We need a pneumatic angular gripper for the rails of transfer presses. It drives up to a car-body panel, stops against the panel's edge, grips it, carries it to the next die and lets go. Our customers' worry is a dropped panel inside the press, so a gripped panel has to stay held if the air fails. I expect 1,500 a year, and it has to cost us no more than about €140 each to make.

Panels are steel, 0.6 to 1.6 mm thick, up to 10 kg per gripper, with 5 g for acceleration and margin together. I want 1,000 N of clamp force at 6 bar, counted over both jaws, and a grip at least 35 mm in from the edge. Each jaw opens 75 degrees, in a quarter of a second or less. A jaw must also survive outside knocks at the grip: 1,140 N along the gripper and 890 N square to the panel. Setters want to move the edge stop forward by 12 mm, and to change worn gripping faces on the line. Leave a place on the jaws for an opening limiter that we may sell later.

Shut, it should stay within 105 x 80 mm and 200 mm long, and under 1.3 kg. It bolts to the tooling with four M6 screws on 35 x 58 mm. Our side bracket has two studs for 8.5 mm seats, 33 mm apart and 57.5 mm from the tooling face. Air is 2 to 7 bar through two 1/8 NPT connections; the press has the valve. Expect oil, dust and 0 to 60 °C.

---

**Holding on without air**

The dropped panel decides the layout, so I start there. Each jaw needs 500 N at the grip. The grip must lie 35 mm beyond the edge stop, and the stop must lie ahead of the jaw's hub. With a hub of 14 mm radius that puts the grip about 50 mm from the pivot; I take 54 mm. Each jaw then needs 27 N m.

A spring could hold the jaws shut. But a 32 mm piston with a 10 mm rod pulls 435 N at 6 bar and pushes 483 N, so a spring that replaces the pull leaves 48 N for opening. A toggle locks at one position only, while my sheet varies by 1 mm. I choose a cam: one piston moves a cross pin, and a roller on the pin runs in a slot in each jaw. The slot's first 9.5 mm is a shallow wedge, so the jaws lock wherever the sheet stops them. The remaining 13.8 mm of stroke takes the roller round a bend and swings the jaw open.

The wedge meets the stroke at 2.6° when shut and 3.5° at its far end. On 1.6 mm sheet the roller stands 28.9 mm from the pivot at 3.4°, with 0.8 mm of wedge left. Friction acts twice: the roller turns on its 6 mm pin (6/8.75 = 0.69), and the guides at the pin's ends carry 0.51 of the roller's force. Together that is 1.2 times the friction coefficient. The lock holds while this exceeds tan 3.4° = 0.059, so down to a coefficient of about 0.05.

**Force from a small bore**

The same sum gives the clamp force. Each jaw gets half of 435 N. At a friction of 0.10 on 1.6 mm sheet, the roller presses with 218/(0.059 + 0.12) = 1,220 N. Times 28.9/54, less pivot friction, that is about 630 N a tip. At a friction of 0.15 it is about 470 N. A 25 mm bore has 412 mm² instead of 726 mm² and gives only some 720 N in all, even at 0.10. A 40 mm bore with the same 5 mm walls needs a body 50 mm thick instead of 42. I drew 32 mm, which the check below shows to be slightly small.

Release needs a check too. A clamp shut at 6 bar with a friction of 0.15 takes up to about 250 N to unlock, and 483 N is there. At 2 bar only 161 N is there, so a clamp shut at full pressure may not open until the pressure returns.

**Pins, rollers and guides**

For the rollers I take 7 bar with fresh grease, where I allow for 1,000 N at each tip: 1,000 × 54/28.9 = 1,870 N. A roller of 8.75 mm touches the flank over 6.4 mm, which gives about 1.6 GPa by Hertz. At a friction of 0.05, thin sheet could bring about 2,300 N and 1.7 GPa. So the rollers are hardened 100Cr6 and the flank is hardened and ground.

An outside knock on one jaw loads its roller with 890 × 54/28.9 = 1,660 N, of which the nearer guide takes 1,260 N. A round roller there would press on the aluminium wall with some 760 MPa, so I use flat-sided sliders: 5.8 × 8.2 mm of contact brings it to 26 MPa. They have 0.08 mm of play in their slots, the rod 0.2 mm in its guide, so the sliders take the side load and the rod seal is spared.

The cross pin bends at about 480 MPa, fine for a 6 mm dowel hardened to 60 HRC, which yields above 1,500 MPa. In the same knock the pivot carries 890 + 1,660 = 2,550 N from one jaw. That bends an 8 mm dowel at about 365 MPa; a 6 mm one would see some 870 MPa.

**One block for cylinder and fork**

A bought cylinder behind a separate fork would need its own end cap, flange and joint. I bore the cylinder into the fork's own block, which saves those pieces and serves the cost aim. The body is 7075-T6, 48.5 × 42 × 112 mm, milled from 2 inch square bar and hard anodised for the bore and the guide slots. The rear opening takes a turned plug, an O-ring and a circlip.

The tooling screws need a 58 mm spread, which doesn't fit that bar. So a separate 6061-T6 plate, 17.5 mm thick, carries them, and it puts the 40 mm high bracket seats at 57.5 mm.

Both air ports sit in the face opposite the bracket, beside the bore. The closing port leads straight into the front of the bore. The opening port uses a drilled passage to the rear, whose mouth is stopped by a pressed ball. Orifices of 1.0 and 1.1 mm slow the piston. A 1 mm nitrile pad ends the opening stroke, and the plug ends the closing stroke when no sheet is there. Hoses and valve stay with the press; the valve should be piped so that a power loss doesn't open the clamp.

**Jaws, tips and edge stop**

A jaw cut from solid starts as a 113 × 56 × 21 mm block of 1.04 kg, and most of it becomes chips. At 3,000 jaws a year I have them investment cast in 42CrMo4 and machine only the working faces. The front lip that holds the gripping face has a neck of 16 × 3.5 mm; 1,140 N makes 1,140 × 3.9/(16 × 3.5²/6) + 1,140/56 = 156 MPa there.

Each tip is a separate 16MnCr5 piece with hardened teeth. It sits between two lips that take the load along the gripper, so one M6 screw only holds it in place. The tooth faces lie parallel on 1.2 mm sheet.

Two laser-cut C45 plates, 91.5 mm wide, form the edge stop. They reach past the shut jaws, which are 84.2 mm across. Their slots let them move forward 14 mm, and they also trap both pins and the sliders, so none of these needs a clip.

**Assembly and service**

The ball and rod seal go in first. The piston enters from the rear with its seals and pad, the driver is set on the rod from the fork side and held by a through screw from the rear, and the plug and circlip follow. The jaws go into the fork as a pair with their tips on, then the pivot pin. The cross pin passes through the empty slots into the driver, and rollers and sliders go on over its ends. Edge plates and rear plate close it. For repair the plates come off and the pins push out; a tip changes with one screw.

**Check against the brief**

- Clamp force, 1,000 N at 6 bar: met when greased, about 1,260 N at a friction of 0.10. Missed at 0.15 on 1.6 mm sheet, with about 940 N. A 34 mm bore should cure it: 940 × 829/726 = 1,070 N, to be measured with aged grease. The body grows to 44 mm thick, rear screws and air ways must move outward to clear the wider circlip groove and bore, and pins and rollers need new sums.
- Held without air, 0.6 to 1.6 mm: missed for now, since the wedge has to hold alone. It is calculated to hold down to a friction of about 0.05. Fresh grease and the press's vibration leave little margin, so this is to be tested. The closing port also needs a piloted check valve, with a hand vent for repairs, to keep air on the piston; its price and room are to be worked out. The model below has none of this list's changes yet; bore, valve, tooth grip, the jaw's strength sums, cost and the buyer's answers on grip depth and air pressure hold up its release. On 2 mm sheet the roller leaves the wedge and the lock is lost.
- 10 kg at 5 g: 490 N, which needs a tooth grip of half the clamp force. To be tested on oily panels. If the teeth slip, the bore must grow further.
- Outside loads: calculated for pins, rollers, sliders and the jaw's front lip; the jaw's arm and slotted tail still need their sums. Then to be proof tested.
- Opening 75° a jaw: met, the cam turns 75.8° and the roller's play takes 0.8°. The tails then pass close to the opposite tips, so overshoot is to be tested.
- Opening time: about 0.2 s estimated; to be tested, with the pad's life. A 36 mm bore would take 0.2 × 1,018/804 = 0.25 s, so the orifices must grow with the bore.
- Grip depth: met, 39 mm with the stop as set; missed with the stop 12 mm forward, which leaves 27 mm. Question to the buyer: is that enough, or must the jaws grow by 8 mm and lose 13% of their force? The bore would then have to be 36 mm and the body 46 mm thick: 940 × 939/726 × 54/62 = 1,060 N, also to be measured, and the mass needs a new sum against the 1.3 kg. Stop travel: met, 14 mm.
- Size: met, 91.5 × 70.5 × 181.4 mm.
- Mass, 1.3 kg: met as drawn, about 1.17 kg (frame 640 g, piston group 90 g, jaws 2 × 220 g, all estimated). The larger bore and the check valve eat into that margin, so they must be weighed in before release.
- Tooling screws, bracket seats and 1/8 NPT ports: met, with four 6.7 mm holes on 35 × 58 mm, two 8.5 mm seats 33 mm apart at 57.5 mm, and two 1/8-27 taper threads.
- 2 to 7 bar: missed for 10 kg panels and for the release at low pressure described above; at 2 bar the clamp force is only a third of that at 6 bar, so teeth that grip with half of it hold about 160 N, not 490 N. This stays open: I ask the buyer whether a pressure switch on the press may stop the transfer below 6 bar. If not, bore and wedge must be worked out anew for 2 bar.
- 0 to 60 °C: met by nitrile seals, which serve from about −20 to 100 °C. Oil and dust: the jaw joints are greased but unsealed, so wear is to be tested.
- Tip change and limiter seats: met, by one M6 screw from the jaw's back, and by two M5 holes with 6.4 mm grooves in each jaw.
- €140: not costed; prices for all pieces at 1,500 a year, check valve included, must be added up before release. The shared block, cast jaws and flat laser-cut plates serve it.

design.py (build123d, millimetres) builds the pieces and their assembly, and ends with product, the parts list, where each made piece names the folder of its shop programs. Its other words: bodies: what moves as one, the first standing still; joins: how the copies of a body hold; joints: a tree, each at 0 in the pose drawn; stops: copies that meet at the end of a range; followers: pushed along until they touch; order: each copy with the way it comes from, and how far; show: about six seconds of the product at work; stands: false if it is held, hung or bolted down; mounted: what a wall, door or bench holds; pushed: stays until it is moved on; yearly: how many are made in a year; spec: the ratings, loads, sizes and flows of such a product; drives: what moves each axis; tools: tool points with their payload.

FILE: design.py
"""Pneumatic sheet metal clamp, 32 mm bore, with two cam-locked jaws that open 75 degrees each."""
import math

from build123d import *


# Threads and screw seats; the screws' holes are tapped with a self-locking wedge flank, and drawn plain
M5, M6 = 5, 6
M5_PITCH, M6_PITCH = 0.8, 1
M5_CORE, M6_CORE = 4.2, 5
M5_CLEAR, M6_CLEAR = 5.3, 6.6
M6_COUNTERBORE = 11  # for ISO 4762 heads
M5_HEAD_D, M5_COUNTERSINK = 11.2, 12  # for the ISO 10642 head
CARBIDE_POINT = 140  # drill point
LEAD = 0.4  # lead-in chamfers
ROOT_R = 0.5  # milled inside corners of hardened pieces

# Cylinder and cam; heights count from the body's rear face
BORE = 32
ROD_D = 10
STROKE = 23.3  # sweeps 18.7 cm3 opening and 16.9 cm3 closing
OPENING = 75  # each jaw
CAM_LAG = 0.8  # the cam swings so much further, since the jaw trails it by the roller's play
PIVOT_Z = 97.5
PIVOT_D, CAM_PIN_D, PIN_L = 8, 6, 40  # ISO 8734 dowels
PIN_PLAY = 0.04  # the dowels are m6, so their holes carry the play
PIVOT_SEAT_D = 8.05  # 8.02 once hard anodised: the pivot pin is a push fit in both fork walls, and the impact plates trap it
CAM_SHUT = 37.5  # pivot to cam pin with the jaws shut
CAM_OPEN = CAM_SHUT - STROKE
CAM_PIN_Z = PIVOT_Z - CAM_SHUT
SHEET = 1.2  # the tips lie parallel on this sheet; the cam locks on 0.5 to 1.8 mm, and grips thicker sheet while the air is on
TOE_IN = 0.55  # with no sheet each jaw turns so far past parallel, and the outer teeth meet
LOCK_L, LOCK_ANGLE = 9.5, 2.6  # the self-locking wedge ends the closing stroke; it meets the stroke at this angle when shut and at 3.5 at its far end
LOCK_HEADING = LOCK_ANGLE + TOE_IN  # in the jaw
FLANK_PLAY = 0.01  # between roller and wedge with the piston on its stop
KNEE_R, KNEE_ANGLE = 9, 62  # the bend from the wedge into the swing
EASE_R, EASE_ANGLE = 7, 52  # the last bend slows the jaw, so that its tail stops short of the other tip; it meets the stroke at this angle when open
SLOT_W, SHUT_OVERRUN, OPEN_OVERRUN = 9, 0.6, 1.5  # the piston stops before the roller meets either end

# Body
BODY_W, BODY_T, BODY_L = 48.5, 42, 112
WAIST_Z, WAIST_L, WAIST_W, WAIST_R = 70, 7, 43.5, 10
FRONT_Z, FRONT_ANGLE, FRONT_R = 100, 30, 5
FORK_GAP, FORK_Z = 24.5, 48.5
NECK_D, NECK_Z0, NECK_Z1, NECK_R = 48.6, 12.3, 30, 0.8  # round corner reliefs
REAR_PITCH_X, REAR_PITCH_Y = 35, 29
REAR_THREAD_L, REAR_DRILL_L = 12.3, 17
SIDE_PITCH, SIDE_Z, SIDE_D = 33, 40, 8.5  # locating seats for a side bracket, in the front face
SIDE_DEPTH = 8
SIDE_RECESS_L, SIDE_RECESS_DEPTH = 10.5, 2
GUIDE_W, GUIDE_OVERRUN = 10, 3  # slots for the sliders
GUIDE_Z = CAM_PIN_Z + STROKE / 2
GUIDE_L = STROKE + 2 * GUIDE_OVERRUN + GUIDE_W
PLATE_PITCH, PLATE_SCREW_Z, PLATE_SCREW_STEP = 25.4, 93.5, 18
PLATE_SCREWS = [(-PLATE_PITCH / 2, PLATE_SCREW_Z), (PLATE_PITCH / 2, PLATE_SCREW_Z), (-PLATE_PITCH / 2, PLATE_SCREW_Z - PLATE_SCREW_STEP)]
PLUG_SEAT_D, PLUG_SEAT_L = 35, 7.7
CLIP_GROOVE_D, CLIP_GROOVE_W, CLIP_Z = 37, 1.6, 1.6  # DIN 472, 35 x 1.5
BORE_LEAD, SEAL_LEAD_ANGLE = 1, 30  # length of the lead-ins that seals pass, and slope of the piston seal's
PLUG_LEAD_ANGLE = 20  # ISO 3601-2; the plug's O-ring is led in at the mouth, and again where it leaves the circlip's groove
ROD_GUIDE_D = 10.2  # greased, behind the seal; it has more play than the sliders, so that they take the side load
GLAND_D, GLAND_L, GLAND_LIP_D, GLAND_LIP_L = 14, 3.1, 12.5, 1  # groove for the rod seal, whose wiper lies flush with the fork's floor
GLAND_TOP = FORK_Z - GLAND_LIP_L

# Air ways: two ports in the back face, opposite the bracket seats and beside the bore
PORT_D, PORT_PITCH, PORT_TAPER = 10.24, 25.4 / 27, 16  # 1/8-27 NPT to ASME B1.20.1: major diameter at the mouth, pitch, and taper of 1 in 16
PORT_CORE, PORT_THREAD_L, PORT_DEPTH = 8.6, 8, 9.45  # a fitting is hand tight at 4.1 and wrench tight by 6.9
PORT_END_D = PORT_D - PORT_THREAD_L / PORT_TAPER
PORT_X = (SIDE_PITCH / 2, -SIDE_PITCH / 2)  # opening and closing port
PASSAGE_D, PASSAGE_X, PASSAGE_Y, PASSAGE_L = 3.3, 19.5, 8.5, 38.8  # drilled from the rear face, it leads the opening air behind the piston
BALL_D, BALL_SEAT_D, BALL_SEAT_L = 3.5, 3.42, 3  # a pressed ball stops its mouth, under the rear plate
BALL_Z = BALL_SEAT_L - math.sqrt(BALL_D**2 - PASSAGE_D**2) / 2
FEED_D, FEED_W, FEED_AT, FEED_Z = 12, 1.5, (14, 4.7), 6.7  # a crescent above the plug's seal opens the passage into the bore
ORIFICE_D, ORIFICE_AT = (1.1, 1), ((PASSAGE_X, 38.2), (-13.5, 39.8))  # in the ports' floors; they slow a stroke to 0.18 s, so the jaws don't slam
ORIFICE_END = 7.5  # from the mid plane

# Plug, piston with its rod, and driver
CLIP_T, CLIP_LUG, CLIP_B, CLIP_HOLE, CLIP_GAP = 1.5, 5.4, 3.4, 2.5, 6.8
PLUG_D, PLUG_T = 34.9, 4.5
PLUG_Z = CLIP_Z + CLIP_T
PLUG_GROOVE_D, PLUG_GROOVE_W = 32.6, 2.1  # for an O-ring 32 x 1.5
PLUG_HUB_D, PLUG_HUB_L, PLUG_NOSE_L = 22, 1.5, 1
PISTON_D, PISTON_T = 31.8, 7.5
PISTON_Z = PLUG_Z + PLUG_T + PLUG_NOSE_L
PISTON_GROOVE_D, PISTON_GROOVE_W = 27.8, 3.3  # for an O-ring 27 x 2.5
ROD_RELIEF_D, ROD_RELIEF_L = 9.4, 1.2  # run-out for grinding, which also keeps the shock pad
PAD_D, PAD_HOLE, PAD_T = 26, 9.4, 1
BORE_END = PISTON_Z + PISTON_T + PAD_T + STROKE
DRIVER_W, DRIVER_T, DRIVER_BELOW, DRIVER_ABOVE, DRIVER_CORNER = 12, 9.5, 10, 5.5, 2
DRIVER_SEAT_D, DRIVER_SEAT_L = 7.5, 1.3
ROD_END = CAM_PIN_Z - DRIVER_BELOW - PISTON_Z  # from the piston's rear face
SPIGOT_D, SPIGOT_L, ROD_LEAD_ANGLE = 7.45, 1.1, 20
SCREW_RECESS = 2.3  # counterbore below the countersink
SCREW_GLAND_D, SCREW_GLAND_L, SCREW_SEAL_Z = 6.6, SCREW_RECESS + 4.5, SCREW_RECESS + 3.9  # for an O-ring 5 x 1 on the through screw's plain shank
ROD_SEAL_H, ROD_SEAL_LIP = 2.8, 0.2  # each lip stands out so far before fitting
ROLLER_D, ROLLER_L = 8.75, 7.2  # it passes through the guide slot
SLIDER_D, SLIDER_FLATS, SLIDER_L = 11.5, 9.92, 8.5

# Tip
TIP_L, TIP_W, TIP_H, TIP_FLANGE, TIP_CHANNEL = 19, 22, 12.6, 5, 16.1
TEETH_ALONG, TEETH_ACROSS, TOOTH_LAND = 6, 5, 0.2
TOOTH_PITCH = TIP_L / TEETH_ALONG
TOOTH_H = (TOOTH_PITCH - TOOTH_LAND) / 2
TIP_BEVEL_ANGLE = 41
SERRATIONS, SERRATION_PITCH, SERRATION_DEPTH, SERRATION_L = 7, 2.4, 0.4, 5
TIP_THREAD_L, TIP_DRILL_L = 7.5, 9.1

# Jaw, about its pivot and with its tip parallel to the sheet: x outward, z toward the tip; the faces count from the mid plane toward the flat outer side
JAW_X, JAW_APEX_Z = 42.1, 15.5  # widest point of the back
HUB_R, BACK_R = 14, 70.5
TAIL_R = 9  # clears the other jaw's tip when both are wide open
LOW_BACK_R, LOW_BACK_ANGLE = 78, 28  # below the widest point; a tighter arc leads on into the tail
THROAT_X, THROAT_LOW_R, THROAT_HIGH_R = 22, 9, 12
GRIP_Z, NOSE_Z = 54, 66.4
SEAT_X, SEAT_L, SEAT_W, SEAT_RELIEF_X = TIP_H + SHEET / 2, 19.1, 16, 18.7
SEAT_EDGE = 0.8  # clears the corners of the tip's channel
LIP_RELIEF_W, LIP_RELIEF_DEPTH = 3, 0.6  # a groove that rounds the root of each lip
LIP_X, LIP_BACK_X, LIP_R, LIP_W, LOW_LIP_Z = 9.8, 17.3, 3.5, 14.8, 41.5
CROWN_Z, CROWN_R, CROWN_EDGE_R = 61.5, 26, 2
OUTER_FACE, WEB_FACE, BAND_FACE, SPINE_FACE, BOSS_FACE, PAD_FACE = 12.15, 9, 5.35, 3.5, 0.05, -4
RIB_FACE, RIB_Z0, RIB_Z1 = 9, 45, 49.8
RAMP_Z0, RAMP_Z1 = 33.5, 43.5
BOSS_D = 14  # the two bosses meet and keep the tails off the driver
PAD_Z, PAD_CORNER_X, PAD_CORNER_ANGLE = 3, 39, 30
SPINE_Z, SPINE_END_ANGLE, CAST_R = 5.7, -55, 0.8
STOP_SEATS = [((31, 30.2), 0), ((33.8, 8.4), -45)]  # hole and direction of each groove for the optional rotation stop
STOP_GROOVE_W, STOP_GROOVE_DEPTH, STOP_GROOVE_L = 6.4, 4, 44
WEB_HOLE, WEB_HOLE_D = (28, -17.3), 6.8
TIP_SCREW_X = SEAT_X + 6  # floor of the counterbore

# Impact plate, measured down from its striking edge
PLATE_T, PLATE_SPAN, PLATE_L, PLATE_ARM = 2.5, 91.5, 77.5, 12
PLATE_STEM, PLATE_ARMPIT_R = 46.5, 12
PLATE_HIP_Z, PLATE_HIP_ANGLE, PLATE_HIP_R = 54.5, 30, 6
TONGUE_W, TONGUE_ROOT_R = 11.5, 5
PLATE_SLOT_Z0, PLATE_SLOT_Z1 = 15, 54.3
PLATE_EDGE_R = 0.6  # tumbled round
PLATE_TOP = 112.3  # as set on the body
KNURLS, KNURL_DEPTH = 36, 0.15  # on the screws' heads

# Rear plate
BASE_T = 17.5
BASE_L = 70.5
BASE_HOLE_D, BASE_PITCH_Y = 6.7, 58
BASE_COUNTERBORE_L = 6.5
PILOT_D, PILOT_L = 34.9, 1.3  # centres the body

LOW = (Align.CENTER, Align.CENTER, Align.MIN)
HIGH = (Align.CENTER, Align.CENTER, Align.MAX)
REAR_SCREWS = [(sx * REAR_PITCH_X / 2, sy * REAR_PITCH_Y / 2) for sx in (-1, 1) for sy in (-1, 1)]
BASE_HOLES = [(sx * REAR_PITCH_X / 2, sy * BASE_PITCH_Y / 2) for sx in (-1, 1) for sy in (-1, 1)]


def tan(degrees):
    return math.tan(math.radians(degrees))


def heading(degrees):
    """Unit vector in a side view, turned from the cylinder's axis toward the jaw's back."""
    return Vector(math.sin(math.radians(degrees)), math.cos(math.radians(degrees)))


def corners(sketch, *points):
    """The sketch's vertices that lie nearest to the points."""
    return [sketch.vertices().sort_by_distance(Vector(*point))[0] for point in points]


def point_length(d):
    return d / 2 / tan(CARBIDE_POINT / 2)


def turned(points):
    """Half section of a round piece, as (radius, height)."""
    with BuildSketch(Plane.XZ) as section:
        Polygon(*points, align=None)
    return section.sketch


def stepped_hole(d, thread_l, core, drill_l):
    """A blind thread or reamed seat with its core hole and drill point, from z = 0 upward."""
    with BuildPart(mode=Mode.PRIVATE) as hole:
        revolve(turned([(0, 0), (d / 2, 0), (d / 2, thread_l), (core / 2, thread_l), (core / 2, drill_l), (0, drill_l + point_length(core))]), Axis.Z)
    return hole.part


def lead_in(d, size=LEAD):
    """The chamfer at the mouth of a hole that runs from z = 0 upward."""
    return Solid.make_cone(d / 2 + size, d / 2 - size, 2 * size)


def body_outline():
    front_x = WAIST_W / 2 - (BODY_L - FRONT_Z) * tan(FRONT_ANGLE)
    half = [(BODY_W / 2, 0), (BODY_W / 2, WAIST_Z), (WAIST_W / 2, WAIST_Z + WAIST_L), (WAIST_W / 2, FRONT_Z), (front_x, BODY_L)]
    with BuildSketch() as outline:
        Polygon(*half, *[(-x, z) for x, z in reversed(half)], align=None)
        fillet(corners(outline, *[(side * front_x, BODY_L) for side in (-1, 1)]), FRONT_R)
        fillet(corners(outline, *[(side * WAIST_W / 2, WAIST_Z + WAIST_L) for side in (-1, 1)]), WAIST_R)
    return outline.sketch


def make_body():
    lead, plug_lead, groove_end = BORE_LEAD * tan(SEAL_LEAD_ANGLE), BORE_LEAD * tan(PLUG_LEAD_ANGLE), CLIP_Z + CLIP_GROOVE_W
    cylinder = turned([
        (0, 0), (PLUG_SEAT_D / 2 + plug_lead, 0), (PLUG_SEAT_D / 2, BORE_LEAD), (PLUG_SEAT_D / 2, CLIP_Z),
        (CLIP_GROOVE_D / 2, CLIP_Z), (CLIP_GROOVE_D / 2, groove_end), (PLUG_SEAT_D / 2 + plug_lead, groove_end), (PLUG_SEAT_D / 2, groove_end + BORE_LEAD),
        (PLUG_SEAT_D / 2, PLUG_SEAT_L), (BORE / 2 + lead, PLUG_SEAT_L), (BORE / 2, PLUG_SEAT_L + BORE_LEAD), (BORE / 2, BORE_END),
        (ROD_GUIDE_D / 2 + LEAD, BORE_END), (ROD_GUIDE_D / 2, BORE_END + LEAD), (ROD_GUIDE_D / 2, GLAND_TOP - GLAND_L),
        (GLAND_D / 2, GLAND_TOP - GLAND_L), (GLAND_D / 2, GLAND_TOP), (GLAND_LIP_D / 2, GLAND_TOP), (GLAND_LIP_D / 2, FORK_Z), (0, FORK_Z)])
    outline = Plane.XZ * body_outline()
    rear_thread = stepped_hole(M6, REAR_THREAD_L, M6_CORE, REAR_DRILL_L)
    passage = stepped_hole(BALL_SEAT_D, BALL_SEAT_L, PASSAGE_D, PASSAGE_L)
    front, back = (Plane((0, side * BODY_T / 2, 0), x_dir=(side, 0, 0), z_dir=(0, -side, 0)) for side in (-1, 1))
    with BuildPart() as body:
        extrude(outline, BODY_T / 2, both=True)
        with Locations((0, 0, FORK_Z)):  # fork
            Box(BODY_W, FORK_GAP, BODY_L, align=LOW, mode=Mode.SUBTRACT)
        with BuildSketch(Plane.XZ):  # neck
            with Locations((NECK_D / 2, NECK_Z0)):
                RectangleRounded(BODY_W, NECK_Z1 - NECK_Z0, NECK_R, align=Align.MIN)
        revolve(axis=Axis.Z, mode=Mode.SUBTRACT)
        revolve(cylinder, Axis.Z, mode=Mode.SUBTRACT)
        with Locations(*REAR_SCREWS):
            add(rear_thread, mode=Mode.SUBTRACT)
        with BuildSketch(Plane.XZ):  # through both fork walls
            with Locations((0, PIVOT_Z)):
                Circle(PIVOT_SEAT_D / 2)
            with Locations((0, GUIDE_Z)):
                SlotOverall(GUIDE_L, GUIDE_W, rotation=90)
            with Locations(*PLATE_SCREWS):
                Circle(M6 / 2)
        extrude(amount=BODY_T, both=True, mode=Mode.SUBTRACT)
        for broad_face in (0, -1):  # leads the slider in
            chamfer(body.faces().sort_by(Axis.Y)[broad_face].inner_wires().sort_by(SortBy.LENGTH)[-1].edges(), LEAD)
        with Locations(front, back):
            with Locations((0, PIVOT_Z)):
                add(lead_in(PIVOT_SEAT_D), mode=Mode.SUBTRACT)
        with BuildSketch(front):  # bracket seats
            with Locations((-SIDE_PITCH / 2, SIDE_Z), (SIDE_PITCH / 2, SIDE_Z)):
                SlotOverall(SIDE_RECESS_L, SIDE_D, rotation=90)
        extrude(amount=SIDE_RECESS_DEPTH, mode=Mode.SUBTRACT)
        with Locations(front):
            with Locations((-SIDE_PITCH / 2, SIDE_Z), (SIDE_PITCH / 2, SIDE_Z)):
                Cylinder(SIDE_D / 2, SIDE_DEPTH, align=LOW, mode=Mode.SUBTRACT)
        with Locations(back):  # air ports
            with Locations(*[(x, SIDE_Z) for x in PORT_X]):
                Cone(PORT_D / 2, PORT_END_D / 2, PORT_THREAD_L, align=LOW, mode=Mode.SUBTRACT)
                Cylinder(PORT_CORE / 2, PORT_DEPTH, align=LOW, mode=Mode.SUBTRACT)
                add(lead_in(PORT_D), mode=Mode.SUBTRACT)
            for d, place in zip(ORIFICE_D, ORIFICE_AT):  # into the passage, and into the bore's front end
                with Locations(place):
                    Cylinder(d / 2, BODY_T / 2 - ORIFICE_END, align=LOW, mode=Mode.SUBTRACT)
        with Locations((PASSAGE_X, PASSAGE_Y)):
            add(passage, mode=Mode.SUBTRACT)
            add(lead_in(BALL_SEAT_D, LEAD / 2), mode=Mode.SUBTRACT)
        with Locations((*FEED_AT, FEED_Z)):
            Cylinder(FEED_D / 2, FEED_W, align=LOW, mode=Mode.SUBTRACT)
    return body.part


def make_rear_plate():
    with BuildPart() as plate:
        Box(BODY_W, BASE_L, BASE_T, align=LOW)
        with Locations((0, 0, BASE_T)):
            Cylinder(PILOT_D / 2, PILOT_L, align=LOW)
        chamfer(plate.edges().group_by(Axis.Z)[-1], LEAD)
        with Locations(*BASE_HOLES):
            Cylinder(BASE_HOLE_D / 2, BASE_T, align=LOW, mode=Mode.SUBTRACT)
        with Locations(*REAR_SCREWS):
            Cylinder(M6_CLEAR / 2, BASE_T, align=LOW, mode=Mode.SUBTRACT)
            Cylinder(M6_COUNTERBORE / 2, BASE_COUNTERBORE_L, align=LOW, mode=Mode.SUBTRACT)
    return plate.part


def impact_plate_outline():
    arm_x = (PLATE_SPAN - PLATE_ARM) / 2
    root = (TONGUE_W / 2, -PLATE_HIP_Z - (PLATE_STEM - TONGUE_W) / 2 * tan(PLATE_HIP_ANGLE))
    hip, armpit = (PLATE_STEM / 2, -PLATE_HIP_Z), (PLATE_STEM / 2, -PLATE_ARM)
    with BuildSketch() as outline:
        with BuildLine():
            Line((0, 0), (arm_x, 0))
            CenterArc((arm_x, -PLATE_ARM / 2), PLATE_ARM / 2, 90, -180)
            Polyline((arm_x, -PLATE_ARM), armpit, hip, root, (TONGUE_W / 2, TONGUE_W / 2 - PLATE_L))
            CenterArc((0, TONGUE_W / 2 - PLATE_L), TONGUE_W / 2, 0, -90)
            mirror(about=Plane.YZ)
        make_face()
        for (x, z), radius in ((armpit, PLATE_ARMPIT_R), (hip, PLATE_HIP_R), (root, TONGUE_ROOT_R)):
            fillet(corners(outline, (x, z), (-x, z)), radius)
        with Locations((0, -(PLATE_SLOT_Z0 + PLATE_SLOT_Z1) / 2)):
            with GridLocations(PLATE_PITCH, 0, 2, 1):
                SlotOverall(PLATE_SLOT_Z1 - PLATE_SLOT_Z0, M6_CLEAR, rotation=90, mode=Mode.SUBTRACT)
    return outline.sketch


def make_impact_plate():
    outline = impact_plate_outline()
    with BuildPart() as plate:
        extrude(outline, PLATE_T, dir=(0, 0, 1))
        fillet(plate.faces().sort_by(Axis.Z)[-1].outer_wire().edges(), PLATE_EDGE_R)
    return plate.part


def lock_start():
    """The slot's centre beside the cam pin of the shut jaw; the roller lies at the locking flank, and has its play on the other side."""
    return heading(180 + TOE_IN) * CAM_SHUT + heading(LOCK_HEADING - 90) * ((SLOT_W - ROLLER_D) / 2 - FLANK_PLAY)


def cam_track():
    """The slot's centre line: the locking wedge, the knee, the arc that swings the jaw open, and the bend that eases it onto the stop."""
    shut, wide, wedge = lock_start(), heading(180 - OPENING - CAM_LAG) * CAM_OPEN, heading(LOCK_HEADING)
    lock_end = shut + wedge * LOCK_L
    knee_end = lock_end + (heading(LOCK_HEADING + 90) - heading(KNEE_ANGLE + 90)) * KNEE_R
    ease_centre = wide + heading(EASE_ANGLE - OPENING - CAM_LAG - 90) * EASE_R
    inward, across = heading(KNEE_ANGLE - 90), ease_centre - knee_end
    swing_r = (across.length**2 - EASE_R**2) / (2 * (across.dot(inward) - EASE_R))
    swing_end = ease_centre + (across - inward * swing_r).normalized() * EASE_R
    swing = Edge.make_tangent_arc(knee_end, heading(KNEE_ANGLE), swing_end)
    past_open = ease_centre + (wide - ease_centre).rotate(Axis.Z, math.degrees(OPEN_OVERRUN / EASE_R))
    return Wire([Edge.make_line(shut - wedge * SHUT_OVERRUN, lock_end), Edge.make_tangent_arc(lock_end, wedge, knee_end), swing, Edge.make_tangent_arc(swing_end, swing % 1, past_open)])


def cam_slot(width=SLOT_W):
    return Face(cam_track().offset_2d(width / 2))


def back_x(z):
    return JAW_X - BACK_R + math.sqrt(BACK_R**2 - (z - JAW_APEX_Z) ** 2)


def jaw_outline():
    tail, outward = Vector(0, -CAM_SHUT), heading(90 + LOW_BACK_ANGLE)
    low_back = Vector(JAW_X - LOW_BACK_R, JAW_APEX_Z) + outward * LOW_BACK_R
    blend_r = ((low_back - tail).length ** 2 - TAIL_R**2) / (2 * ((low_back - tail).dot(outward) - TAIL_R))
    inner = heading(-90 - math.degrees(math.asin((HUB_R - TAIL_R) / CAM_SHUT)))
    back_start = tail + (tail - low_back + outward * blend_r).normalized() * TAIL_R
    throat_low, throat_high, top = (THROAT_X, HUB_R), (THROAT_X, LOW_LIP_Z), CROWN_Z + 0.5
    with BuildSketch() as outline:
        with BuildLine():
            RadiusArc((0, HUB_R), inner * HUB_R, -HUB_R)
            edge = Line(inner * HUB_R, tail + inner * TAIL_R)
            TangentArc(edge @ 1, back_start, tangent=edge % 1)
            RadiusArc(back_start, low_back, -blend_r)
            for end, way in ((low_back, -1), ((back_x(top), top), 1)):
                TangentArc((JAW_X, JAW_APEX_Z), end, tangent=(0, way))
            Polyline((back_x(top), top), (LIP_BACK_X, top), (LIP_BACK_X, NOSE_Z), (LIP_X, NOSE_Z), (LIP_X, LOW_LIP_Z), throat_high, throat_low, (0, HUB_R))
        make_face()
        for point, radius in (((LIP_BACK_X, NOSE_Z), LIP_R), (throat_high, THROAT_HIGH_R), (throat_low, THROAT_LOW_R)):
            fillet(corners(outline, point), radius)
    return outline.sketch


def jaw_band():
    """The thick rim round the cam slot and the hub; outside it the tail is a thin web."""
    swing = cam_track().edges().sort_by(Axis.Y)[-2]
    centre, radius = swing.arc_center, swing.radius + TAIL_R
    root = Vector(TAIL_R, centre.Y - math.sqrt(radius**2 - (TAIL_R - centre.X) ** 2))
    top = Vector(centre.X + math.sqrt(radius**2 - (PAD_Z - centre.Y) ** 2), PAD_Z)
    with BuildSketch() as band:
        with BuildLine():
            RadiusArc(root, top, -radius)
            Polyline(top, (top.X, GRIP_Z), (-BACK_R, GRIP_Z), (-BACK_R, -BACK_R), (TAIL_R, -BACK_R), root)
        make_face()
        fillet(corners(band, root), TAIL_R)
    return band.sketch


def jaw_spine():
    """The rib that leads from the arm to the pivot boss."""
    with BuildSketch() as spine:
        with BuildLine():
            flank = Polyline((0, SPINE_Z), (PAD_CORNER_X, SPINE_Z), (PAD_CORNER_X, LOW_LIP_Z), (HUB_R / 2, HUB_R + THROAT_LOW_R))
            over_throat = TangentArc((HUB_R / 2, HUB_R), flank @ 1, tangent=(1, 0))
            sweep_in = TangentArc(over_throat @ 0, heading(SPINE_END_ANGLE) * (BOSS_D / 2 - CAST_R), tangent=(-1, 0))
            Line(sweep_in @ 1, flank @ 0)
        make_face()
    return spine.sketch


def jaw_pad():
    """The full-width arm, with the pad that carries the grooves for the rotation stop."""
    throat_z = (HUB_R + LOW_LIP_Z) / 2
    with BuildSketch() as pad:
        Polygon((THROAT_X, PAD_Z), (PAD_CORNER_X, PAD_Z), (PAD_CORNER_X + (NOSE_Z - PAD_Z) * tan(PAD_CORNER_ANGLE), NOSE_Z), (0, NOSE_Z), (0, throat_z), (THROAT_X, throat_z), align=None)
    return pad.sketch


def jaw_sides(outer):
    """What is taken off both sides toward the nose, in y and z."""
    nose, ramp = SEAT_W / 2, (RAMP_Z1 - RAMP_Z0) / (OUTER_FACE - RIB_FACE)
    with BuildSketch() as sides:
        Polygon((-outer, RAMP_Z0 - (outer - OUTER_FACE) * ramp), (-RIB_FACE, RAMP_Z1), (-nose, RIB_Z1), (-nose, NOSE_Z), (-outer, NOSE_Z), align=None)
        Polygon((RIB_FACE, RIB_Z1), (RIB_FACE, NOSE_Z), (nose, NOSE_Z), (nose, RIB_Z1), align=None)
        Polygon((-PAD_FACE, RAMP_Z0), (RIB_FACE, RAMP_Z0), (RIB_FACE, RIB_Z0), (-PAD_FACE, RIB_Z0), align=None)
        fillet(corners(sides, (-PAD_FACE, RIB_Z0)), CAST_R)
    return sides.sketch


def cove(layer, foot, support):
    """The cast fillet round a raised layer, on the face at foot and as far as its support reaches."""
    on_foot = Plane.XZ.offset(foot)
    with BuildPart(mode=Mode.PRIVATE) as skirt:
        with BuildSketch(on_foot):
            Circle(2 * BACK_R)
        extrude(amount=CAST_R)
        extrude(on_foot * layer, 2 * CAST_R, dir=(0, 1, 0))
        fillet(skirt.faces().filter_by(Plane.XZ).sort_by(Axis.Y)[1].inner_wires()[0].edges(), CAST_R)
        extrude(on_foot * (support - layer), CAST_R, dir=(0, 1, 0), mode=Mode.INTERSECT)
    return skirt.part


def jaw_casting(stock=0.0):
    """The jaw as it is cast, with stock on the faces that are machined."""
    outline, outer, on_web = jaw_outline(), OUTER_FACE + stock, Plane.XZ.offset(WEB_FACE)
    band, spine, pad = (outline & layer for layer in (jaw_band(), jaw_spine(), jaw_pad()))
    coves = [cove(jaw_spine(), BAND_FACE, band), *(cove(jaw_pad(), foot, support) for foot, support in ((WEB_FACE, outline), (BAND_FACE, band), (SPINE_FACE, spine)))]
    web, sides, slot = on_web * outline, Plane.YZ * jaw_sides(outer), cam_slot(SLOT_W - 2 * stock)
    with BuildPart() as jaw:
        extrude(web, outer - WEB_FACE, dir=(0, -1, 0))
        extrude(on_web * band, WEB_FACE - BAND_FACE, dir=(0, 1, 0))
        web_face = jaw.faces().filter_by(Plane.XZ).sort_by(Axis.Y)[1]
        fillet([edge for edge in web_face.edges() if not (edge.geom_type == GeomType.CIRCLE and edge.radius > JAW_X)], 2 * CAST_R)
        with BuildSketch(Plane.XZ.offset(BOSS_FACE - stock)):
            Circle(BOSS_D / 2)
        extrude(amount=BAND_FACE - BOSS_FACE + stock)
        fillet(jaw.edges(Select.LAST).filter_by(GeomType.CIRCLE).sort_by(Axis.Y)[0], CAST_R)
        extrude(on_web * spine, WEB_FACE - SPINE_FACE, dir=(0, 1, 0))
        extrude(on_web * pad, WEB_FACE - PAD_FACE, dir=(0, 1, 0))
        for fillets in coves:
            add(fillets)
        with BuildSketch(Plane.XZ.offset(-RIB_FACE)):  # nose
            add(outline)
            with Locations((0, RAMP_Z0)):
                Rectangle(JAW_X, GRIP_Z, align=Align.MIN, mode=Mode.INTERSECT)
        extrude(amount=RIB_FACE + PAD_FACE)
        extrude(sides, JAW_X, dir=(1, 0, 0), mode=Mode.SUBTRACT)
        with BuildSketch(Plane.YZ.offset(LIP_BACK_X)):  # crown over the screw
            with Locations((0, CROWN_Z)):
                Rectangle(2 * RIB_FACE, NOSE_Z - CROWN_Z)
            with Locations((0, CROWN_Z - CROWN_R)):
                Circle(CROWN_R, mode=Mode.SUBTRACT)
        extrude(amount=JAW_X, mode=Mode.SUBTRACT)
        fillet(jaw.edges().sort_by_distance((back_x(CROWN_Z), 0, CROWN_Z))[0], CROWN_EDGE_R)
        fillet(jaw.edges().sort_by_distance((LIP_BACK_X, 0, CROWN_Z))[0], CAST_R)
        if stock:  # on both sides of the seat
            with Locations((LIP_X, 0, RIB_Z0)):
                Box(LIP_BACK_X - LIP_X, SEAT_W + 2 * stock, GRIP_Z + SEAT_L / 2 - RIB_Z0, align=(Align.MIN, Align.CENTER, Align.MIN))
        with BuildSketch(Plane.XZ):
            add(slot)
            with Locations((SEAT_X - stock, GRIP_Z)):
                Rectangle(SEAT_X, SEAT_L - 2 * stock, align=(Align.MAX, Align.CENTER))
        extrude(amount=BODY_T, both=True, mode=Mode.SUBTRACT)
        with BuildSketch(Plane.XY.offset(GRIP_Z)):  # bevels along the seat
            Polygon((SEAT_X + SEAT_EDGE, SEAT_W / 2), (SEAT_X + SEAT_EDGE, SEAT_W), (LIP_X, SEAT_W), (LIP_X, SEAT_W / 2 - SEAT_EDGE - SEAT_X + LIP_X), align=None)
            mirror(about=Plane.XZ)
        extrude(amount=SEAT_L / 2, both=True, mode=Mode.SUBTRACT)
        with Locations(*[(0, side * (LIP_W + SEAT_W) / 2, GRIP_Z + SEAT_L / 2) for side in (-1, 1)]):  # the upper lip is narrower than the seat
            Box(2 * JAW_X, SEAT_W, SEAT_L, align=LOW, mode=Mode.SUBTRACT)
    return jaw.part


def make_jaw():
    casting = jaw_casting()
    with BuildPart() as jaw:
        add(casting)
        outer_side = jaw.faces().sort_by(Axis.Y)[0]
        chamfer(outer_side.outer_wire().edges().sort_by(Axis.Z)[:-1], LEAD)  # leads into the fork
        chamfer(jaw.faces().sort_by(Axis.Y)[0].inner_wires()[0].edges(), LEAD)  # leads the roller in
        chamfer([jaw.edges().sort_by_distance((LIP_X, 0, GRIP_Z + side * SEAT_L / 2))[0] for side in (-1, 1)], LEAD)  # leads the tip in
        with Locations(*[(0, side * SEAT_W, RAMP_Z0) for side in (-1, 1)]):  # room for the tip's flanges
            Box(2 * SEAT_RELIEF_X, SEAT_W, NOSE_Z, align=LOW, mode=Mode.SUBTRACT)
        with BuildSketch(Plane.XZ):  # grooves at the roots of the lips
            with Locations(*[(SEAT_X, GRIP_Z + side * (SEAT_L - LIP_RELIEF_W) / 2) for side in (-1, 1)]):
                RectangleRounded(2 * LIP_RELIEF_DEPTH, LIP_RELIEF_W, ROOT_R)
        extrude(amount=SEAT_W, both=True, mode=Mode.SUBTRACT)
        for (x, z), angle in STOP_SEATS:
            with BuildSketch(Plane((x, -PAD_FACE, z), x_dir=(0, 1, 0), z_dir=Vector(1, 0, 0).rotate(Axis.Y, -angle))):
                RectangleRounded(2 * STOP_GROOVE_DEPTH, STOP_GROOVE_W, ROOT_R)
            extrude(amount=STOP_GROOVE_L / 2, both=True, mode=Mode.SUBTRACT)
        with BuildSketch(Plane.XZ):
            Circle((PIVOT_D + PIN_PLAY) / 2)
            with Locations(*[hole for hole, _ in STOP_SEATS]):
                Circle(M5 / 2)
            with Locations(WEB_HOLE):
                Circle(WEB_HOLE_D / 2)
        extrude(amount=BODY_T, both=True, mode=Mode.SUBTRACT)
        with Locations(Plane((0, -OUTER_FACE, 0), z_dir=(0, 1, 0)), Plane((0, -BOSS_FACE, 0), z_dir=(0, -1, 0))):
            add(lead_in(PIVOT_D + PIN_PLAY), mode=Mode.SUBTRACT)
        with Locations(Plane((TIP_SCREW_X, 0, GRIP_Z), z_dir=(1, 0, 0))):
            Cylinder(M6_CLEAR / 2, JAW_X, mode=Mode.SUBTRACT)
            Cylinder(M6_COUNTERBORE / 2, JAW_X, align=LOW, mode=Mode.SUBTRACT)
    return jaw.part


def make_tip():
    """Its seat lies on z = 0 and its teeth point up."""
    field, root = TEETH_ACROSS * TOOTH_PITCH / 2, TIP_H - TOOTH_H
    bevel_z = root - (TIP_W / 2 - field) / tan(TIP_BEVEL_ANGLE)
    half = [(TIP_CHANNEL / 2, 0), (TIP_CHANNEL / 2, LEAD - TIP_FLANGE), (TIP_CHANNEL / 2 + LEAD, -TIP_FLANGE), (TIP_W / 2, -TIP_FLANGE), (TIP_W / 2, bevel_z), (field, root), (field - TOOTH_H, TIP_H)]
    thread = stepped_hole(M6, TIP_THREAD_L, M6_CORE, TIP_DRILL_L)
    with BuildPart() as tip:
        with BuildSketch(Plane.YZ) as section:
            Polygon(*half, *[(-y, z) for y, z in reversed(half)], align=None)
            fillet(corners(section, (-TIP_CHANNEL / 2, 0), (TIP_CHANNEL / 2, 0)), ROOT_R)
        extrude(amount=TIP_L / 2, both=True)
        for plane, grooves in ((Plane.YZ, TEETH_ACROSS - 1), (Plane.XZ, TEETH_ALONG + 1)):  # crossing vees leave the diamond points
            with BuildSketch(plane):
                with Locations((0, root)):
                    with GridLocations(TOOTH_PITCH, 0, grooves, 1):
                        Polygon((0, 0), (TOOTH_H, TOOTH_H), (-TOOTH_H, TOOTH_H), align=None)
            extrude(amount=TIP_W, both=True, mode=Mode.SUBTRACT)
        with GridLocations(TIP_L, SERRATION_PITCH, 2, SERRATIONS):  # serrated ends, under the jaw's lips
            with Locations((0, 0, SERRATION_L)):
                Box(*[SERRATION_DEPTH * math.sqrt(2)] * 2, SERRATION_L, rotation=(0, 0, 45), align=HIGH, mode=Mode.SUBTRACT)
        add(thread, mode=Mode.SUBTRACT)
    return tip.part


def plug_section():
    r, hub, land = PLUG_D / 2, PLUG_HUB_D / 2, (PLUG_T - PLUG_GROOVE_W) / 2
    top = PLUG_T + PLUG_NOSE_L
    return [(0, -PLUG_HUB_L), (hub - LEAD, -PLUG_HUB_L), (hub, LEAD - PLUG_HUB_L), (hub, 0), (r, 0), (r, land), (PLUG_GROOVE_D / 2, land), (PLUG_GROOVE_D / 2, PLUG_T - land),
            (r, PLUG_T - land), (r, PLUG_T - LEAD), (r - LEAD, PLUG_T), (hub, PLUG_T), (hub, top - LEAD), (hub - LEAD, top), (0, top)]


def make_bore_plug():
    section = turned(plug_section())
    with BuildPart() as plug:
        revolve(section, Axis.Z)
    return plug.part


def make_piston():
    """Piston and rod in one piece."""
    with BuildPart() as piston:
        Cylinder(PISTON_D / 2, PISTON_T, align=LOW)
        chamfer(piston.edges().filter_by(GeomType.CIRCLE), LEAD)
        with BuildSketch(Plane.XY.offset(PISTON_T / 2)):
            Circle(BORE)
            Circle(PISTON_GROOVE_D / 2, mode=Mode.SUBTRACT)
        extrude(amount=PISTON_GROOVE_W / 2, both=True, mode=Mode.SUBTRACT)
        with BuildSketch(Plane.XZ):  # rod, with the seal's lead-in and the spigot for the driver
            r, relief, spigot, top = ROD_D / 2, ROD_RELIEF_D / 2, SPIGOT_D / 2, ROD_END + SPIGOT_L
            Polygon((0, PISTON_T), (relief, PISTON_T), (relief, PISTON_T + ROD_RELIEF_L), (r, PISTON_T + ROD_RELIEF_L), (r, ROD_END - BORE_LEAD),
                    (r - BORE_LEAD * tan(ROD_LEAD_ANGLE), ROD_END), (spigot, ROD_END), (spigot, top - LEAD), (spigot - LEAD, top), (0, top), align=None)
        revolve(axis=Axis.Z)
        with Locations(Plane((0, 0, SCREW_RECESS), z_dir=(0, 0, -1))):
            CounterSinkHole(M5_CLEAR / 2, M5_COUNTERSINK / 2, counter_sink_angle=90)
        Cylinder(M5_COUNTERSINK / 2, SCREW_RECESS, align=LOW, mode=Mode.SUBTRACT)
        Cylinder(SCREW_GLAND_D / 2, SCREW_GLAND_L, align=LOW, mode=Mode.SUBTRACT)
    return piston.part


def driver_outline():
    with BuildSketch() as outline:
        with Locations((0, -DRIVER_BELOW)):
            Rectangle(DRIVER_W, DRIVER_BELOW + DRIVER_ABOVE, align=(Align.CENTER, Align.MIN))
        chamfer(outline.vertices().group_by(Axis.Y)[-1], DRIVER_CORNER)
    return outline.sketch


def make_driver():
    """About the cam pin, which runs along y."""
    outline = Plane.XZ * driver_outline()
    with BuildPart() as driver:
        extrude(outline, DRIVER_T / 2, both=True)
        with Locations((0, 0, -DRIVER_BELOW)):
            Cylinder(M5 / 2, DRIVER_BELOW, align=LOW, mode=Mode.SUBTRACT)
            Cylinder(DRIVER_SEAT_D / 2, DRIVER_SEAT_L, align=LOW, mode=Mode.SUBTRACT)
        with Locations(*[Plane((0, side * DRIVER_T / 2, 0), z_dir=(0, -side, 0)) for side in (-1, 1)]):
            Cylinder((CAM_PIN_D + PIN_PLAY) / 2, DRIVER_T, align=LOW, mode=Mode.SUBTRACT)
            add(lead_in(CAM_PIN_D + PIN_PLAY), mode=Mode.SUBTRACT)
    return driver.part


def bush(d, length):
    with BuildPart(mode=Mode.PRIVATE) as ring:
        Cylinder(d / 2, length, align=LOW)
        Hole((CAM_PIN_D + PIN_PLAY) / 2)
        chamfer(ring.edges().filter_by(GeomType.CIRCLE), LEAD)
    return ring.part


def make_roller():
    return bush(ROLLER_D, ROLLER_L)


def make_slider():
    blank = bush(SLIDER_D, SLIDER_L)
    with BuildPart() as slider:
        add(blank)
        Box(SLIDER_FLATS, SLIDER_D + 1, SLIDER_L, align=LOW, mode=Mode.INTERSECT)
    return slider.part


def make_shock_pad():
    with BuildPart() as pad:
        Cylinder(PAD_D / 2, PAD_T, align=LOW)
        Hole(PAD_HOLE / 2)
    return pad.part


def make_rod_seal():
    """U-cup with a wiper: its heel lies on z = 0, its pressure lips open upward and the wiper points down."""
    r, w, h = ROD_D / 2, (GLAND_D - ROD_D) / 2, ROD_SEAL_H
    wiper = [(r + 0.3, 0), (r - ROD_SEAL_LIP, -GLAND_LIP_L), (r + 0.25 * w, -GLAND_LIP_L), (r + 0.6 * w, 0)]
    section = turned([*wiper, (r + w - 0.1, 0), (r + w - 0.1, 0.4 * h), (r + w + ROD_SEAL_LIP, 0.85 * h), (r + 0.9 * w, h), (r + 0.7 * w, h), (r + w / 2, h / 2),
                      (r + 0.3 * w, h), (r + 0.1 * w, h), (r - ROD_SEAL_LIP, 0.85 * h), (r + 0.1, 0.4 * h)])
    with BuildPart() as seal:
        revolve(section, Axis.Z)
    return seal.part


def make_o_ring(bore, cord):
    with BuildPart() as ring:
        Torus((bore + cord) / 2, cord / 2)
    return ring.part


def make_ball():
    with BuildPart() as ball:
        Sphere(BALL_D / 2)
    return ball.part


def make_circlip():
    outer = CLIP_GROOVE_D / 2
    reach, across = outer - CLIP_LUG + CLIP_HOLE, CLIP_GAP / 2 + CLIP_HOLE
    turn = math.asin(across / reach)
    with BuildPart() as ring:
        with BuildSketch() as flat:
            Circle(outer + CLIP_B)
            with Locations((0, -0.2 * CLIP_B)):
                Circle(outer - 0.8 * CLIP_B, mode=Mode.SUBTRACT)  # the ring thins toward its lugs
            with Locations(Location((0, 0, 0), (0, 0, math.degrees(turn)))):
                with Locations((-CLIP_GAP / 4, -outer)):
                    Rectangle(2 * CLIP_HOLE + CLIP_GAP / 2, 2 * CLIP_LUG)
            mirror(about=Plane.YZ)
            Circle(outer, mode=Mode.INTERSECT)
            Rectangle(CLIP_GAP, 2 * outer, align=(Align.CENTER, Align.MAX), mode=Mode.SUBTRACT)
            fillet(flat.vertices(), 0.2 * CLIP_B)
            with Locations(*[(side * across, -reach * math.cos(turn)) for side in (-1, 1)]):
                Circle(CLIP_HOLE / 2, mode=Mode.SUBTRACT)  # for the pliers
        extrude(amount=CLIP_T)
    return ring.part


def make_dowel(d):
    """ISO 8734."""
    lead = d / 5
    with BuildPart() as pin:
        with Locations((0, 0, lead)):
            Cylinder(d / 2, PIN_L - lead, align=LOW)
        fillet(pin.edges().sort_by(Axis.Z)[-1], 0.08 * d)
        Cone(d / 2 - lead * tan(15), d / 2, lead, align=LOW)
    return pin.part


def make_cap_screw(length):
    """ISO 4762, M6."""
    head_d, head_h, socket, socket_depth = 10, 6, 5, 3.3
    with BuildPart() as screw:
        Cylinder(head_d / 2, head_h, align=LOW)
        Cylinder(M6 / 2, length, align=HIGH)
        rims = screw.edges().filter_by(GeomType.CIRCLE).sort_by(Axis.Z)
        chamfer([rims[0], rims[-1]], 0.6)
        with BuildSketch(Plane.XY.offset(head_h)):
            RegularPolygon(socket / 2, 6, major_radius=False)
        extrude(amount=-socket_depth, mode=Mode.SUBTRACT)
        with BuildSketch(Plane.XY.offset(head_h)):  # straight knurl
            with PolarLocations(head_d / 2, KNURLS):
                RegularPolygon(KNURL_DEPTH, 4)
        extrude(amount=1 - head_h, mode=Mode.SUBTRACT)
    return screw.part


def make_piston_screw():
    """ISO 10642, M5 x 45."""
    length, socket, socket_depth = 45, 3, 2.2
    section = turned([(0, 0), (M5_HEAD_D / 2, 0), (M5 / 2, (M5 - M5_HEAD_D) / 2), (M5 / 2, 0.5 - length), (M5 / 2 - 0.5, -length), (0, -length)])
    with BuildPart() as screw:
        revolve(section, Axis.Z)
        with BuildSketch():
            RegularPolygon(socket / 2, 6, major_radius=False)
        extrude(amount=-socket_depth, mode=Mode.SUBTRACT)
    return screw.part

if __name__ == "__main__":
    jaw, tip, impact_plate, roller, slider = make_jaw(), make_tip(), make_impact_plate(), make_roller(), make_slider()
    plate_screw, tip_screw, rear_screw = make_cap_screw(10), make_cap_screw(12), make_cap_screw(20)
    on_body = Pos(0, 0, BASE_T)
    on_piston = on_body * Pos(0, 0, PISTON_Z)
    on_cam_pin = on_body * Pos(0, 0, CAM_PIN_Z)
    sides = [Rot(0, 0, 0), Rot(0, 0, 180)]
    on_pivot = on_body * Pos(0, 0, PIVOT_Z)
    jaws = [on_pivot * side * Rot(0, -TOE_IN, 0) for side in sides]
    to_front, flipped = Rot(90, 0, 0), Rot(180, 0, 0)
    assembly = Compound(children=[
        Pos(0, 0, 0) * make_rear_plate(),  # Rear plate-1
        on_body * make_body(),  # Body-1
        *[Pos(x, y, BASE_COUNTERBORE_L) * flipped * rear_screw for x, y in REAR_SCREWS],  # Rear screw
        on_body * Pos(PASSAGE_X, PASSAGE_Y, BALL_Z) * make_ball(),  # Sealing ball-1
        on_body * Pos(0, 0, CLIP_Z) * make_circlip(),  # Circlip-1
        on_body * Pos(0, 0, PLUG_Z) * make_bore_plug(),  # Bore plug-1
        on_body * Pos(0, 0, PLUG_Z + PLUG_T / 2) * make_o_ring(32, 1.5),  # Plug seal-1
        on_body * Pos(0, 0, GLAND_TOP) * flipped * make_rod_seal(),  # Rod seal-1
        on_piston * make_piston(),  # Piston-1
        on_piston * Pos(0, 0, PISTON_T / 2) * make_o_ring(27, 2.5),  # Piston seal-1
        on_piston * Pos(0, 0, PISTON_T) * make_shock_pad(),  # Shock pad-1
        on_piston * Pos(0, 0, SCREW_RECESS + (M5_COUNTERSINK - M5_HEAD_D) / 2) * flipped * make_piston_screw(),  # Piston screw-1
        on_piston * Pos(0, 0, SCREW_SEAL_Z) * make_o_ring(5, 1),  # Screw seal-1
        on_cam_pin * make_driver(),  # Driver-1
        on_cam_pin * Pos(0, PIN_L / 2, 0) * to_front * make_dowel(CAM_PIN_D),  # Cam pin-1
        *[on_cam_pin * side * Pos(0, ROLLER_L - OUTER_FACE, 0) * to_front * roller for side in sides],  # Roller
        *[on_cam_pin * side * Pos(0, -(BODY_T + FORK_GAP) / 4 + SLIDER_L / 2, 0) * to_front * slider for side in sides],  # Slider
        on_pivot * Pos(0, PIN_L / 2, 0) * to_front * make_dowel(PIVOT_D),  # Pivot pin-1
        *[place * jaw for place in jaws],  # Jaw
        *[place * Pos(SEAT_X, 0, GRIP_Z) * Rot(0, -90, 0) * tip for place in jaws],  # Tip
        *[place * Pos(TIP_SCREW_X, 0, GRIP_Z) * Rot(0, 90, 0) * tip_screw for place in jaws],  # Tip screw
        *[on_body * side * Pos(0, -BODY_T / 2, PLATE_TOP) * to_front * impact_plate for side in sides],  # Impact plate
        *[on_body * Pos(x, side * (BODY_T / 2 + PLATE_T), z) * Rot(-90 * side, 0, 0) * plate_screw for side in (-1, 1) for x, z in PLATE_SCREWS],  # Plate screw
    ])

PIVOT = [0, 0, BASE_T + PIVOT_Z]
GRIP_HEIGHT = BASE_T + PIVOT_Z + GRIP_Z
PRESSURE, MOST_PRESSURE = 0.6, 0.7  # N/mm2
CLAMP_FORCE = 1000  # both tips together, at 6 bar
MOST_OPENING = TOE_IN + OPENING + 2 * CAM_LAG  # with the roller's play taken up the other way
UNLOCKED = 13  # stroke at which the jaws begin to swing
CLOSING_AREA = math.pi / 4 * (BORE**2 - ROD_D**2)

product = {
    "name": "Pneumatic sheet metal clamp, 32 mm bore, two 75 degree jaws",
    "yearly": 1500,
    "pieces": {
        "Body": {"folder": "body", "material": "aluminium 7075-T6", "finish": "#4b4a45 anodised aluminium"},
        "Rear plate": {"folder": "rear_plate", "material": "aluminium 6061-T6", "finish": "aluminium"},
        "Jaw": {"folder": "jaw", "material": "alloy steel 42CrMo4", "finish": "blackened steel"},
        "Tip": {"folder": "tip", "material": "case-hardening steel 16MnCr5", "finish": "zinc steel"},
        "Impact plate": {"folder": "impact_plate", "material": "steel C45", "finish": "blackened steel"},
        "Bore plug": {"folder": "bore_plug", "material": "aluminium 6061-T6", "finish": "aluminium"},
        "Piston": {"folder": "piston", "material": "alloy steel 42CrMo4", "finish": "chrome"},  # with its rod
        "Driver": {"folder": "driver", "material": "alloy steel 42CrMo4", "finish": "blackened steel"},
        "Roller": {"folder": "roller", "material": "bearing steel 100Cr6", "finish": "ground steel"},
        "Slider": {"folder": "slider", "material": "bearing steel 100Cr6", "finish": "ground steel"},
        "Shock pad": {"folder": "shock_pad", "material": "rubber NBR", "finish": "black rubber"},
        "Pivot pin": {"bought": "hardened dowel pin 8 m6 x 40, steel, ISO 8734", "material": "hardened steel, 60 HRC", "finish": "ground steel", "grams": 15.8},
        "Cam pin": {"bought": "hardened dowel pin 6 m6 x 40, steel, ISO 8734", "material": "hardened steel, 60 HRC", "finish": "ground steel", "grams": 8.9},
        "Circlip": {"bought": "bore circlip DIN 472 35 x 1.5, groove 37 x 1.6", "material": "spring steel", "finish": "blackened spring steel", "grams": 3.3},
        "Rod seal": {"bought": "pneumatic rod seal with wiper 10 x 14 x 3.8, NBR u-cup, 10 bar", "material": "rubber NBR", "finish": "black rubber", "grams": 0.3},
        "Sealing ball": {"bought": "BALL 3.5"},
        "Piston seal": {"bought": "ORING 27x2.5", "material": "rubber NBR"},
        "Plug seal": {"bought": "ORING 32x1.5", "material": "rubber NBR"},
        "Screw seal": {"bought": "ORING 5x1", "material": "rubber NBR"},
        "Piston screw": {"bought": "ISO10642 M5x45", "finish": "blackened steel"},
        "Plate screw": {"bought": "ISO4762 M6x10", "finish": "blackened steel"},
        "Tip screw": {"bought": "ISO4762 M6x12", "finish": "blackened steel"},
        "Rear screw": {"bought": "ISO4762 M6x20", "finish": "blackened steel"},
    },
    "bodies": {
        "frame": ["Body-1", "Rear plate-1"],
        "piston": ["Piston-1", "Piston seal-1", "Shock pad-1", "Piston screw-1", "Screw seal-1", "Driver-1", "Cam pin-1", "Roller-1", "Roller-2"],  # the rollers turn on the pin
        "front slider": ["Slider-1"],
        "back slider": ["Slider-2"],
        "right jaw": ["Jaw-1", "Tip-1", "Tip screw-1"],
        "left jaw": ["Jaw-2", "Tip-2", "Tip screw-2"],
    },
    "joins": [["Shock pad-1", "Piston-1", "snap"], ["Circlip-1", "Body-1", "snap"], ["Sealing ball-1", "Body-1", "press"]],
    "joints": [
        {"name": "stroke", "type": "slide", "on": "frame", "moves": "piston", "at": [0, 0, BASE_T + PISTON_Z], "axis": [0, 0, 1], "range": [0, STROKE]},
        {"name": "right swing", "type": "hinge", "on": "frame", "moves": "right jaw", "at": PIVOT, "axis": [0, 1, 0], "range": [0, MOST_OPENING]},
        {"name": "left swing", "type": "hinge", "on": "frame", "moves": "left jaw", "at": PIVOT, "axis": [0, -1, 0], "range": [0, MOST_OPENING]},
        # Each slider sits loose on the cam pin and turns until its flats lie against the guide slot.
        *[{"name": f"{side} slider seat", "type": "hinge", "on": "piston", "moves": f"{side} slider", "at": [0, way * (BODY_T + FORK_GAP) / 4, BASE_T + CAM_PIN_Z], "axis": [0, 1, 0], "range": [-0.7, 0.7]}
          for side, way in (("front", -1), ("back", 1))],
    ],
    "followers": [
        {"joint": "right swing", "between": ["Jaw-1", "Roller-1"], "pushed": True},
        {"joint": "left swing", "between": ["Jaw-2", "Roller-2"], "pushed": True},
    ],
    "stops": [
        {"joint": "stroke", "at": 0, "between": ["Piston-1", "Bore plug-1"]},
        {"joint": "stroke", "at": STROKE, "between": ["Shock pad-1", "Body-1"]},
    ],
    # Supply: air at 2 to 7 bar from the press's 5/2 valve. The right port opens the jaws, the left one shuts them; the clamp has no electrics.
    # Bore, cam and pins are greased for life. Without air, the wedge holds by the friction of rollers and sliders, down to a coefficient of 0.05.
    "drives": [{"joint": "stroke", "by": ["Body-1", "Piston-1"], "rated": round(PRESSURE * CLOSING_AREA), "peak": round(MOST_PRESSURE * CLOSING_AREA), "speed": 120}],
    "tools": [{"on": "Tip-1", "at": [0, 0, GRIP_HEIGHT], "payload_kg": 10}],  # an estimate; both tips carry it, and only while they are locked
    "order": [
        {"put": ["Body-1"]},
        {"put": ["Sealing ball-1"], "from": [0, 0, -1], "travel": 10},
        {"put": ["Rod seal-1"], "from": [0, 0, 1], "travel": 75},
        {"group": "piston and rod", "steps": [
            {"put": ["Piston-1"]},
            {"put": ["Screw seal-1"], "from": [0, 0, -1], "travel": 10},
            {"put": ["Piston seal-1"], "from": [0, 0, -1], "travel": 10},
            {"put": ["Shock pad-1"], "from": [0, 0, 1], "travel": 40}]},
        {"put": ["@piston and rod"], "from": [0, 0, -1], "travel": 55},
        {"put": ["Driver-1"], "from": [0, 0, 1], "travel": 70},
        {"put": ["Piston screw-1"], "from": [0, 0, -1], "travel": 60},
        {"group": "plug", "steps": [{"put": ["Bore plug-1"]}, {"put": ["Plug seal-1"], "from": [0, 0, 1], "travel": 10}]},
        {"put": ["@plug"], "from": [0, 0, -1], "travel": 15},
        {"put": ["Circlip-1"], "from": [0, 0, -1], "travel": 10},
        *[{"group": f"{side} jaw", "steps": [
            {"put": [f"Jaw-{n}"]},
            {"put": [f"Tip-{n}"], "from": [-way, 0, -tan(TOE_IN)], "travel": 35},
            {"put": [f"Tip screw-{n}"], "from": [way, 0, tan(TOE_IN)], "travel": 40}]} for side, n, way in (("right", 1, 1), ("left", 2, -1))],
        # One gripper takes both jaws across their tips and holds them in the fork while the pivot pin is pushed in.
        {"group": "jaws", "steps": [{"put": ["@right jaw"]}, {"put": ["@left jaw"], "from": [-1, 0, 0], "travel": 45}]},
        {"put": ["@jaws"], "from": [0, 0, 1], "travel": 70},
        {"put": ["Pivot pin-1"], "from": [0, -1, 0], "travel": 45},
        # The cam pin passes the empty slots into the driver; rollers and sliders then go on over its ends.
        {"put": ["Cam pin-1"], "from": [0, -1, 0], "travel": 45},
        {"put": ["Roller-1"], "from": [0, -1, 0], "travel": 20},
        {"put": ["Roller-2"], "from": [0, 1, 0], "travel": 20},
        {"put": ["Slider-1"], "from": [0, -1, 0], "travel": 12},
        {"put": ["Slider-2"], "from": [0, 1, 0], "travel": 12},
        {"put": ["Impact plate-1"], "from": [0, -1, 0], "travel": 10},
        {"put": ["Plate screw-1", "Plate screw-2", "Plate screw-3"], "from": [0, -1, 0], "travel": 15},
        {"put": ["Impact plate-2"], "from": [0, 1, 0], "travel": 10},
        {"put": ["Plate screw-4", "Plate screw-5", "Plate screw-6"], "from": [0, 1, 0], "travel": 15},
        {"put": ["Rear plate-1"], "from": [0, 0, -1], "travel": 10},
        {"put": ["Rear screw-1", "Rear screw-2", "Rear screw-3", "Rear screw-4"], "from": [0, 0, -1], "travel": 30},
    ],
    "show": [
        {"move": {"stroke": UNLOCKED}, "seconds": 0.5, "steady": True},
        {"move": {"stroke": STROKE}, "seconds": 2.5, "steady": True},
        {"move": {"stroke": UNLOCKED}, "seconds": 2.5, "steady": True},
        {"move": {"stroke": 0}, "seconds": 0.5, "steady": True},
    ],
    "stands": False,
    "mounted": ["Rear plate-1"],
    "spec": {
        "size": [PLATE_SPAN, BASE_L, BASE_T + PIVOT_Z + NOSE_Z],
        "grams": 1170,
        "mates": [["Body-1", "1/8 NPT"], ["Body-1", "M6"]],
        "work": [{"drive": "stroke", "by": "fluid", "out": f"{side} swing", "travel": OPENING, "rated": round(PRESSURE * CLOSING_AREA)} for side in ("right", "left")],
        "loads": [
            {"in": "Body-1", "bar": 10 * MOST_PRESSURE},
            {"on": "Tip-1", "newtons": CLAMP_FORCE, "way": [1, 0, 0], "at": [0, 0, GRIP_HEIGHT]},  # freshly greased and at 7 bar, each tip bears all of it
            {"on": "Tip-2", "newtons": CLAMP_FORCE, "way": [-1, 0, 0], "at": [0, 0, GRIP_HEIGHT]},
            {"on": "Tip-1", "newtons": 1140, "way": [0, 0, 1], "at": [0, 0, GRIP_HEIGHT]},  # outside load that a jaw bears along the cylinder
            {"on": "Tip-1", "newtons": 890, "way": [1, 0, 0], "at": [0, 0, GRIP_HEIGHT]},  # and across the panel
        ],
        "flows": [
            {"of": "air", "bar": 10 * MOST_PRESSURE, "in": [PORT_X[0], BODY_T / 2 - 1, BASE_T + SIDE_Z], "out": [PLUG_HUB_D / 2 + 2, 0, BASE_T + PISTON_Z - PLUG_NOSE_L / 2], "bore": ORIFICE_D[0]},
            {"of": "air", "bar": 10 * MOST_PRESSURE, "in": [PORT_X[1], BODY_T / 2 - 1, BASE_T + SIDE_Z], "out": [-PAD_D / 2, 0, BASE_T + BORE_END - STROKE / 2], "bore": ORIFICE_D[1]},
        ],
    },
}
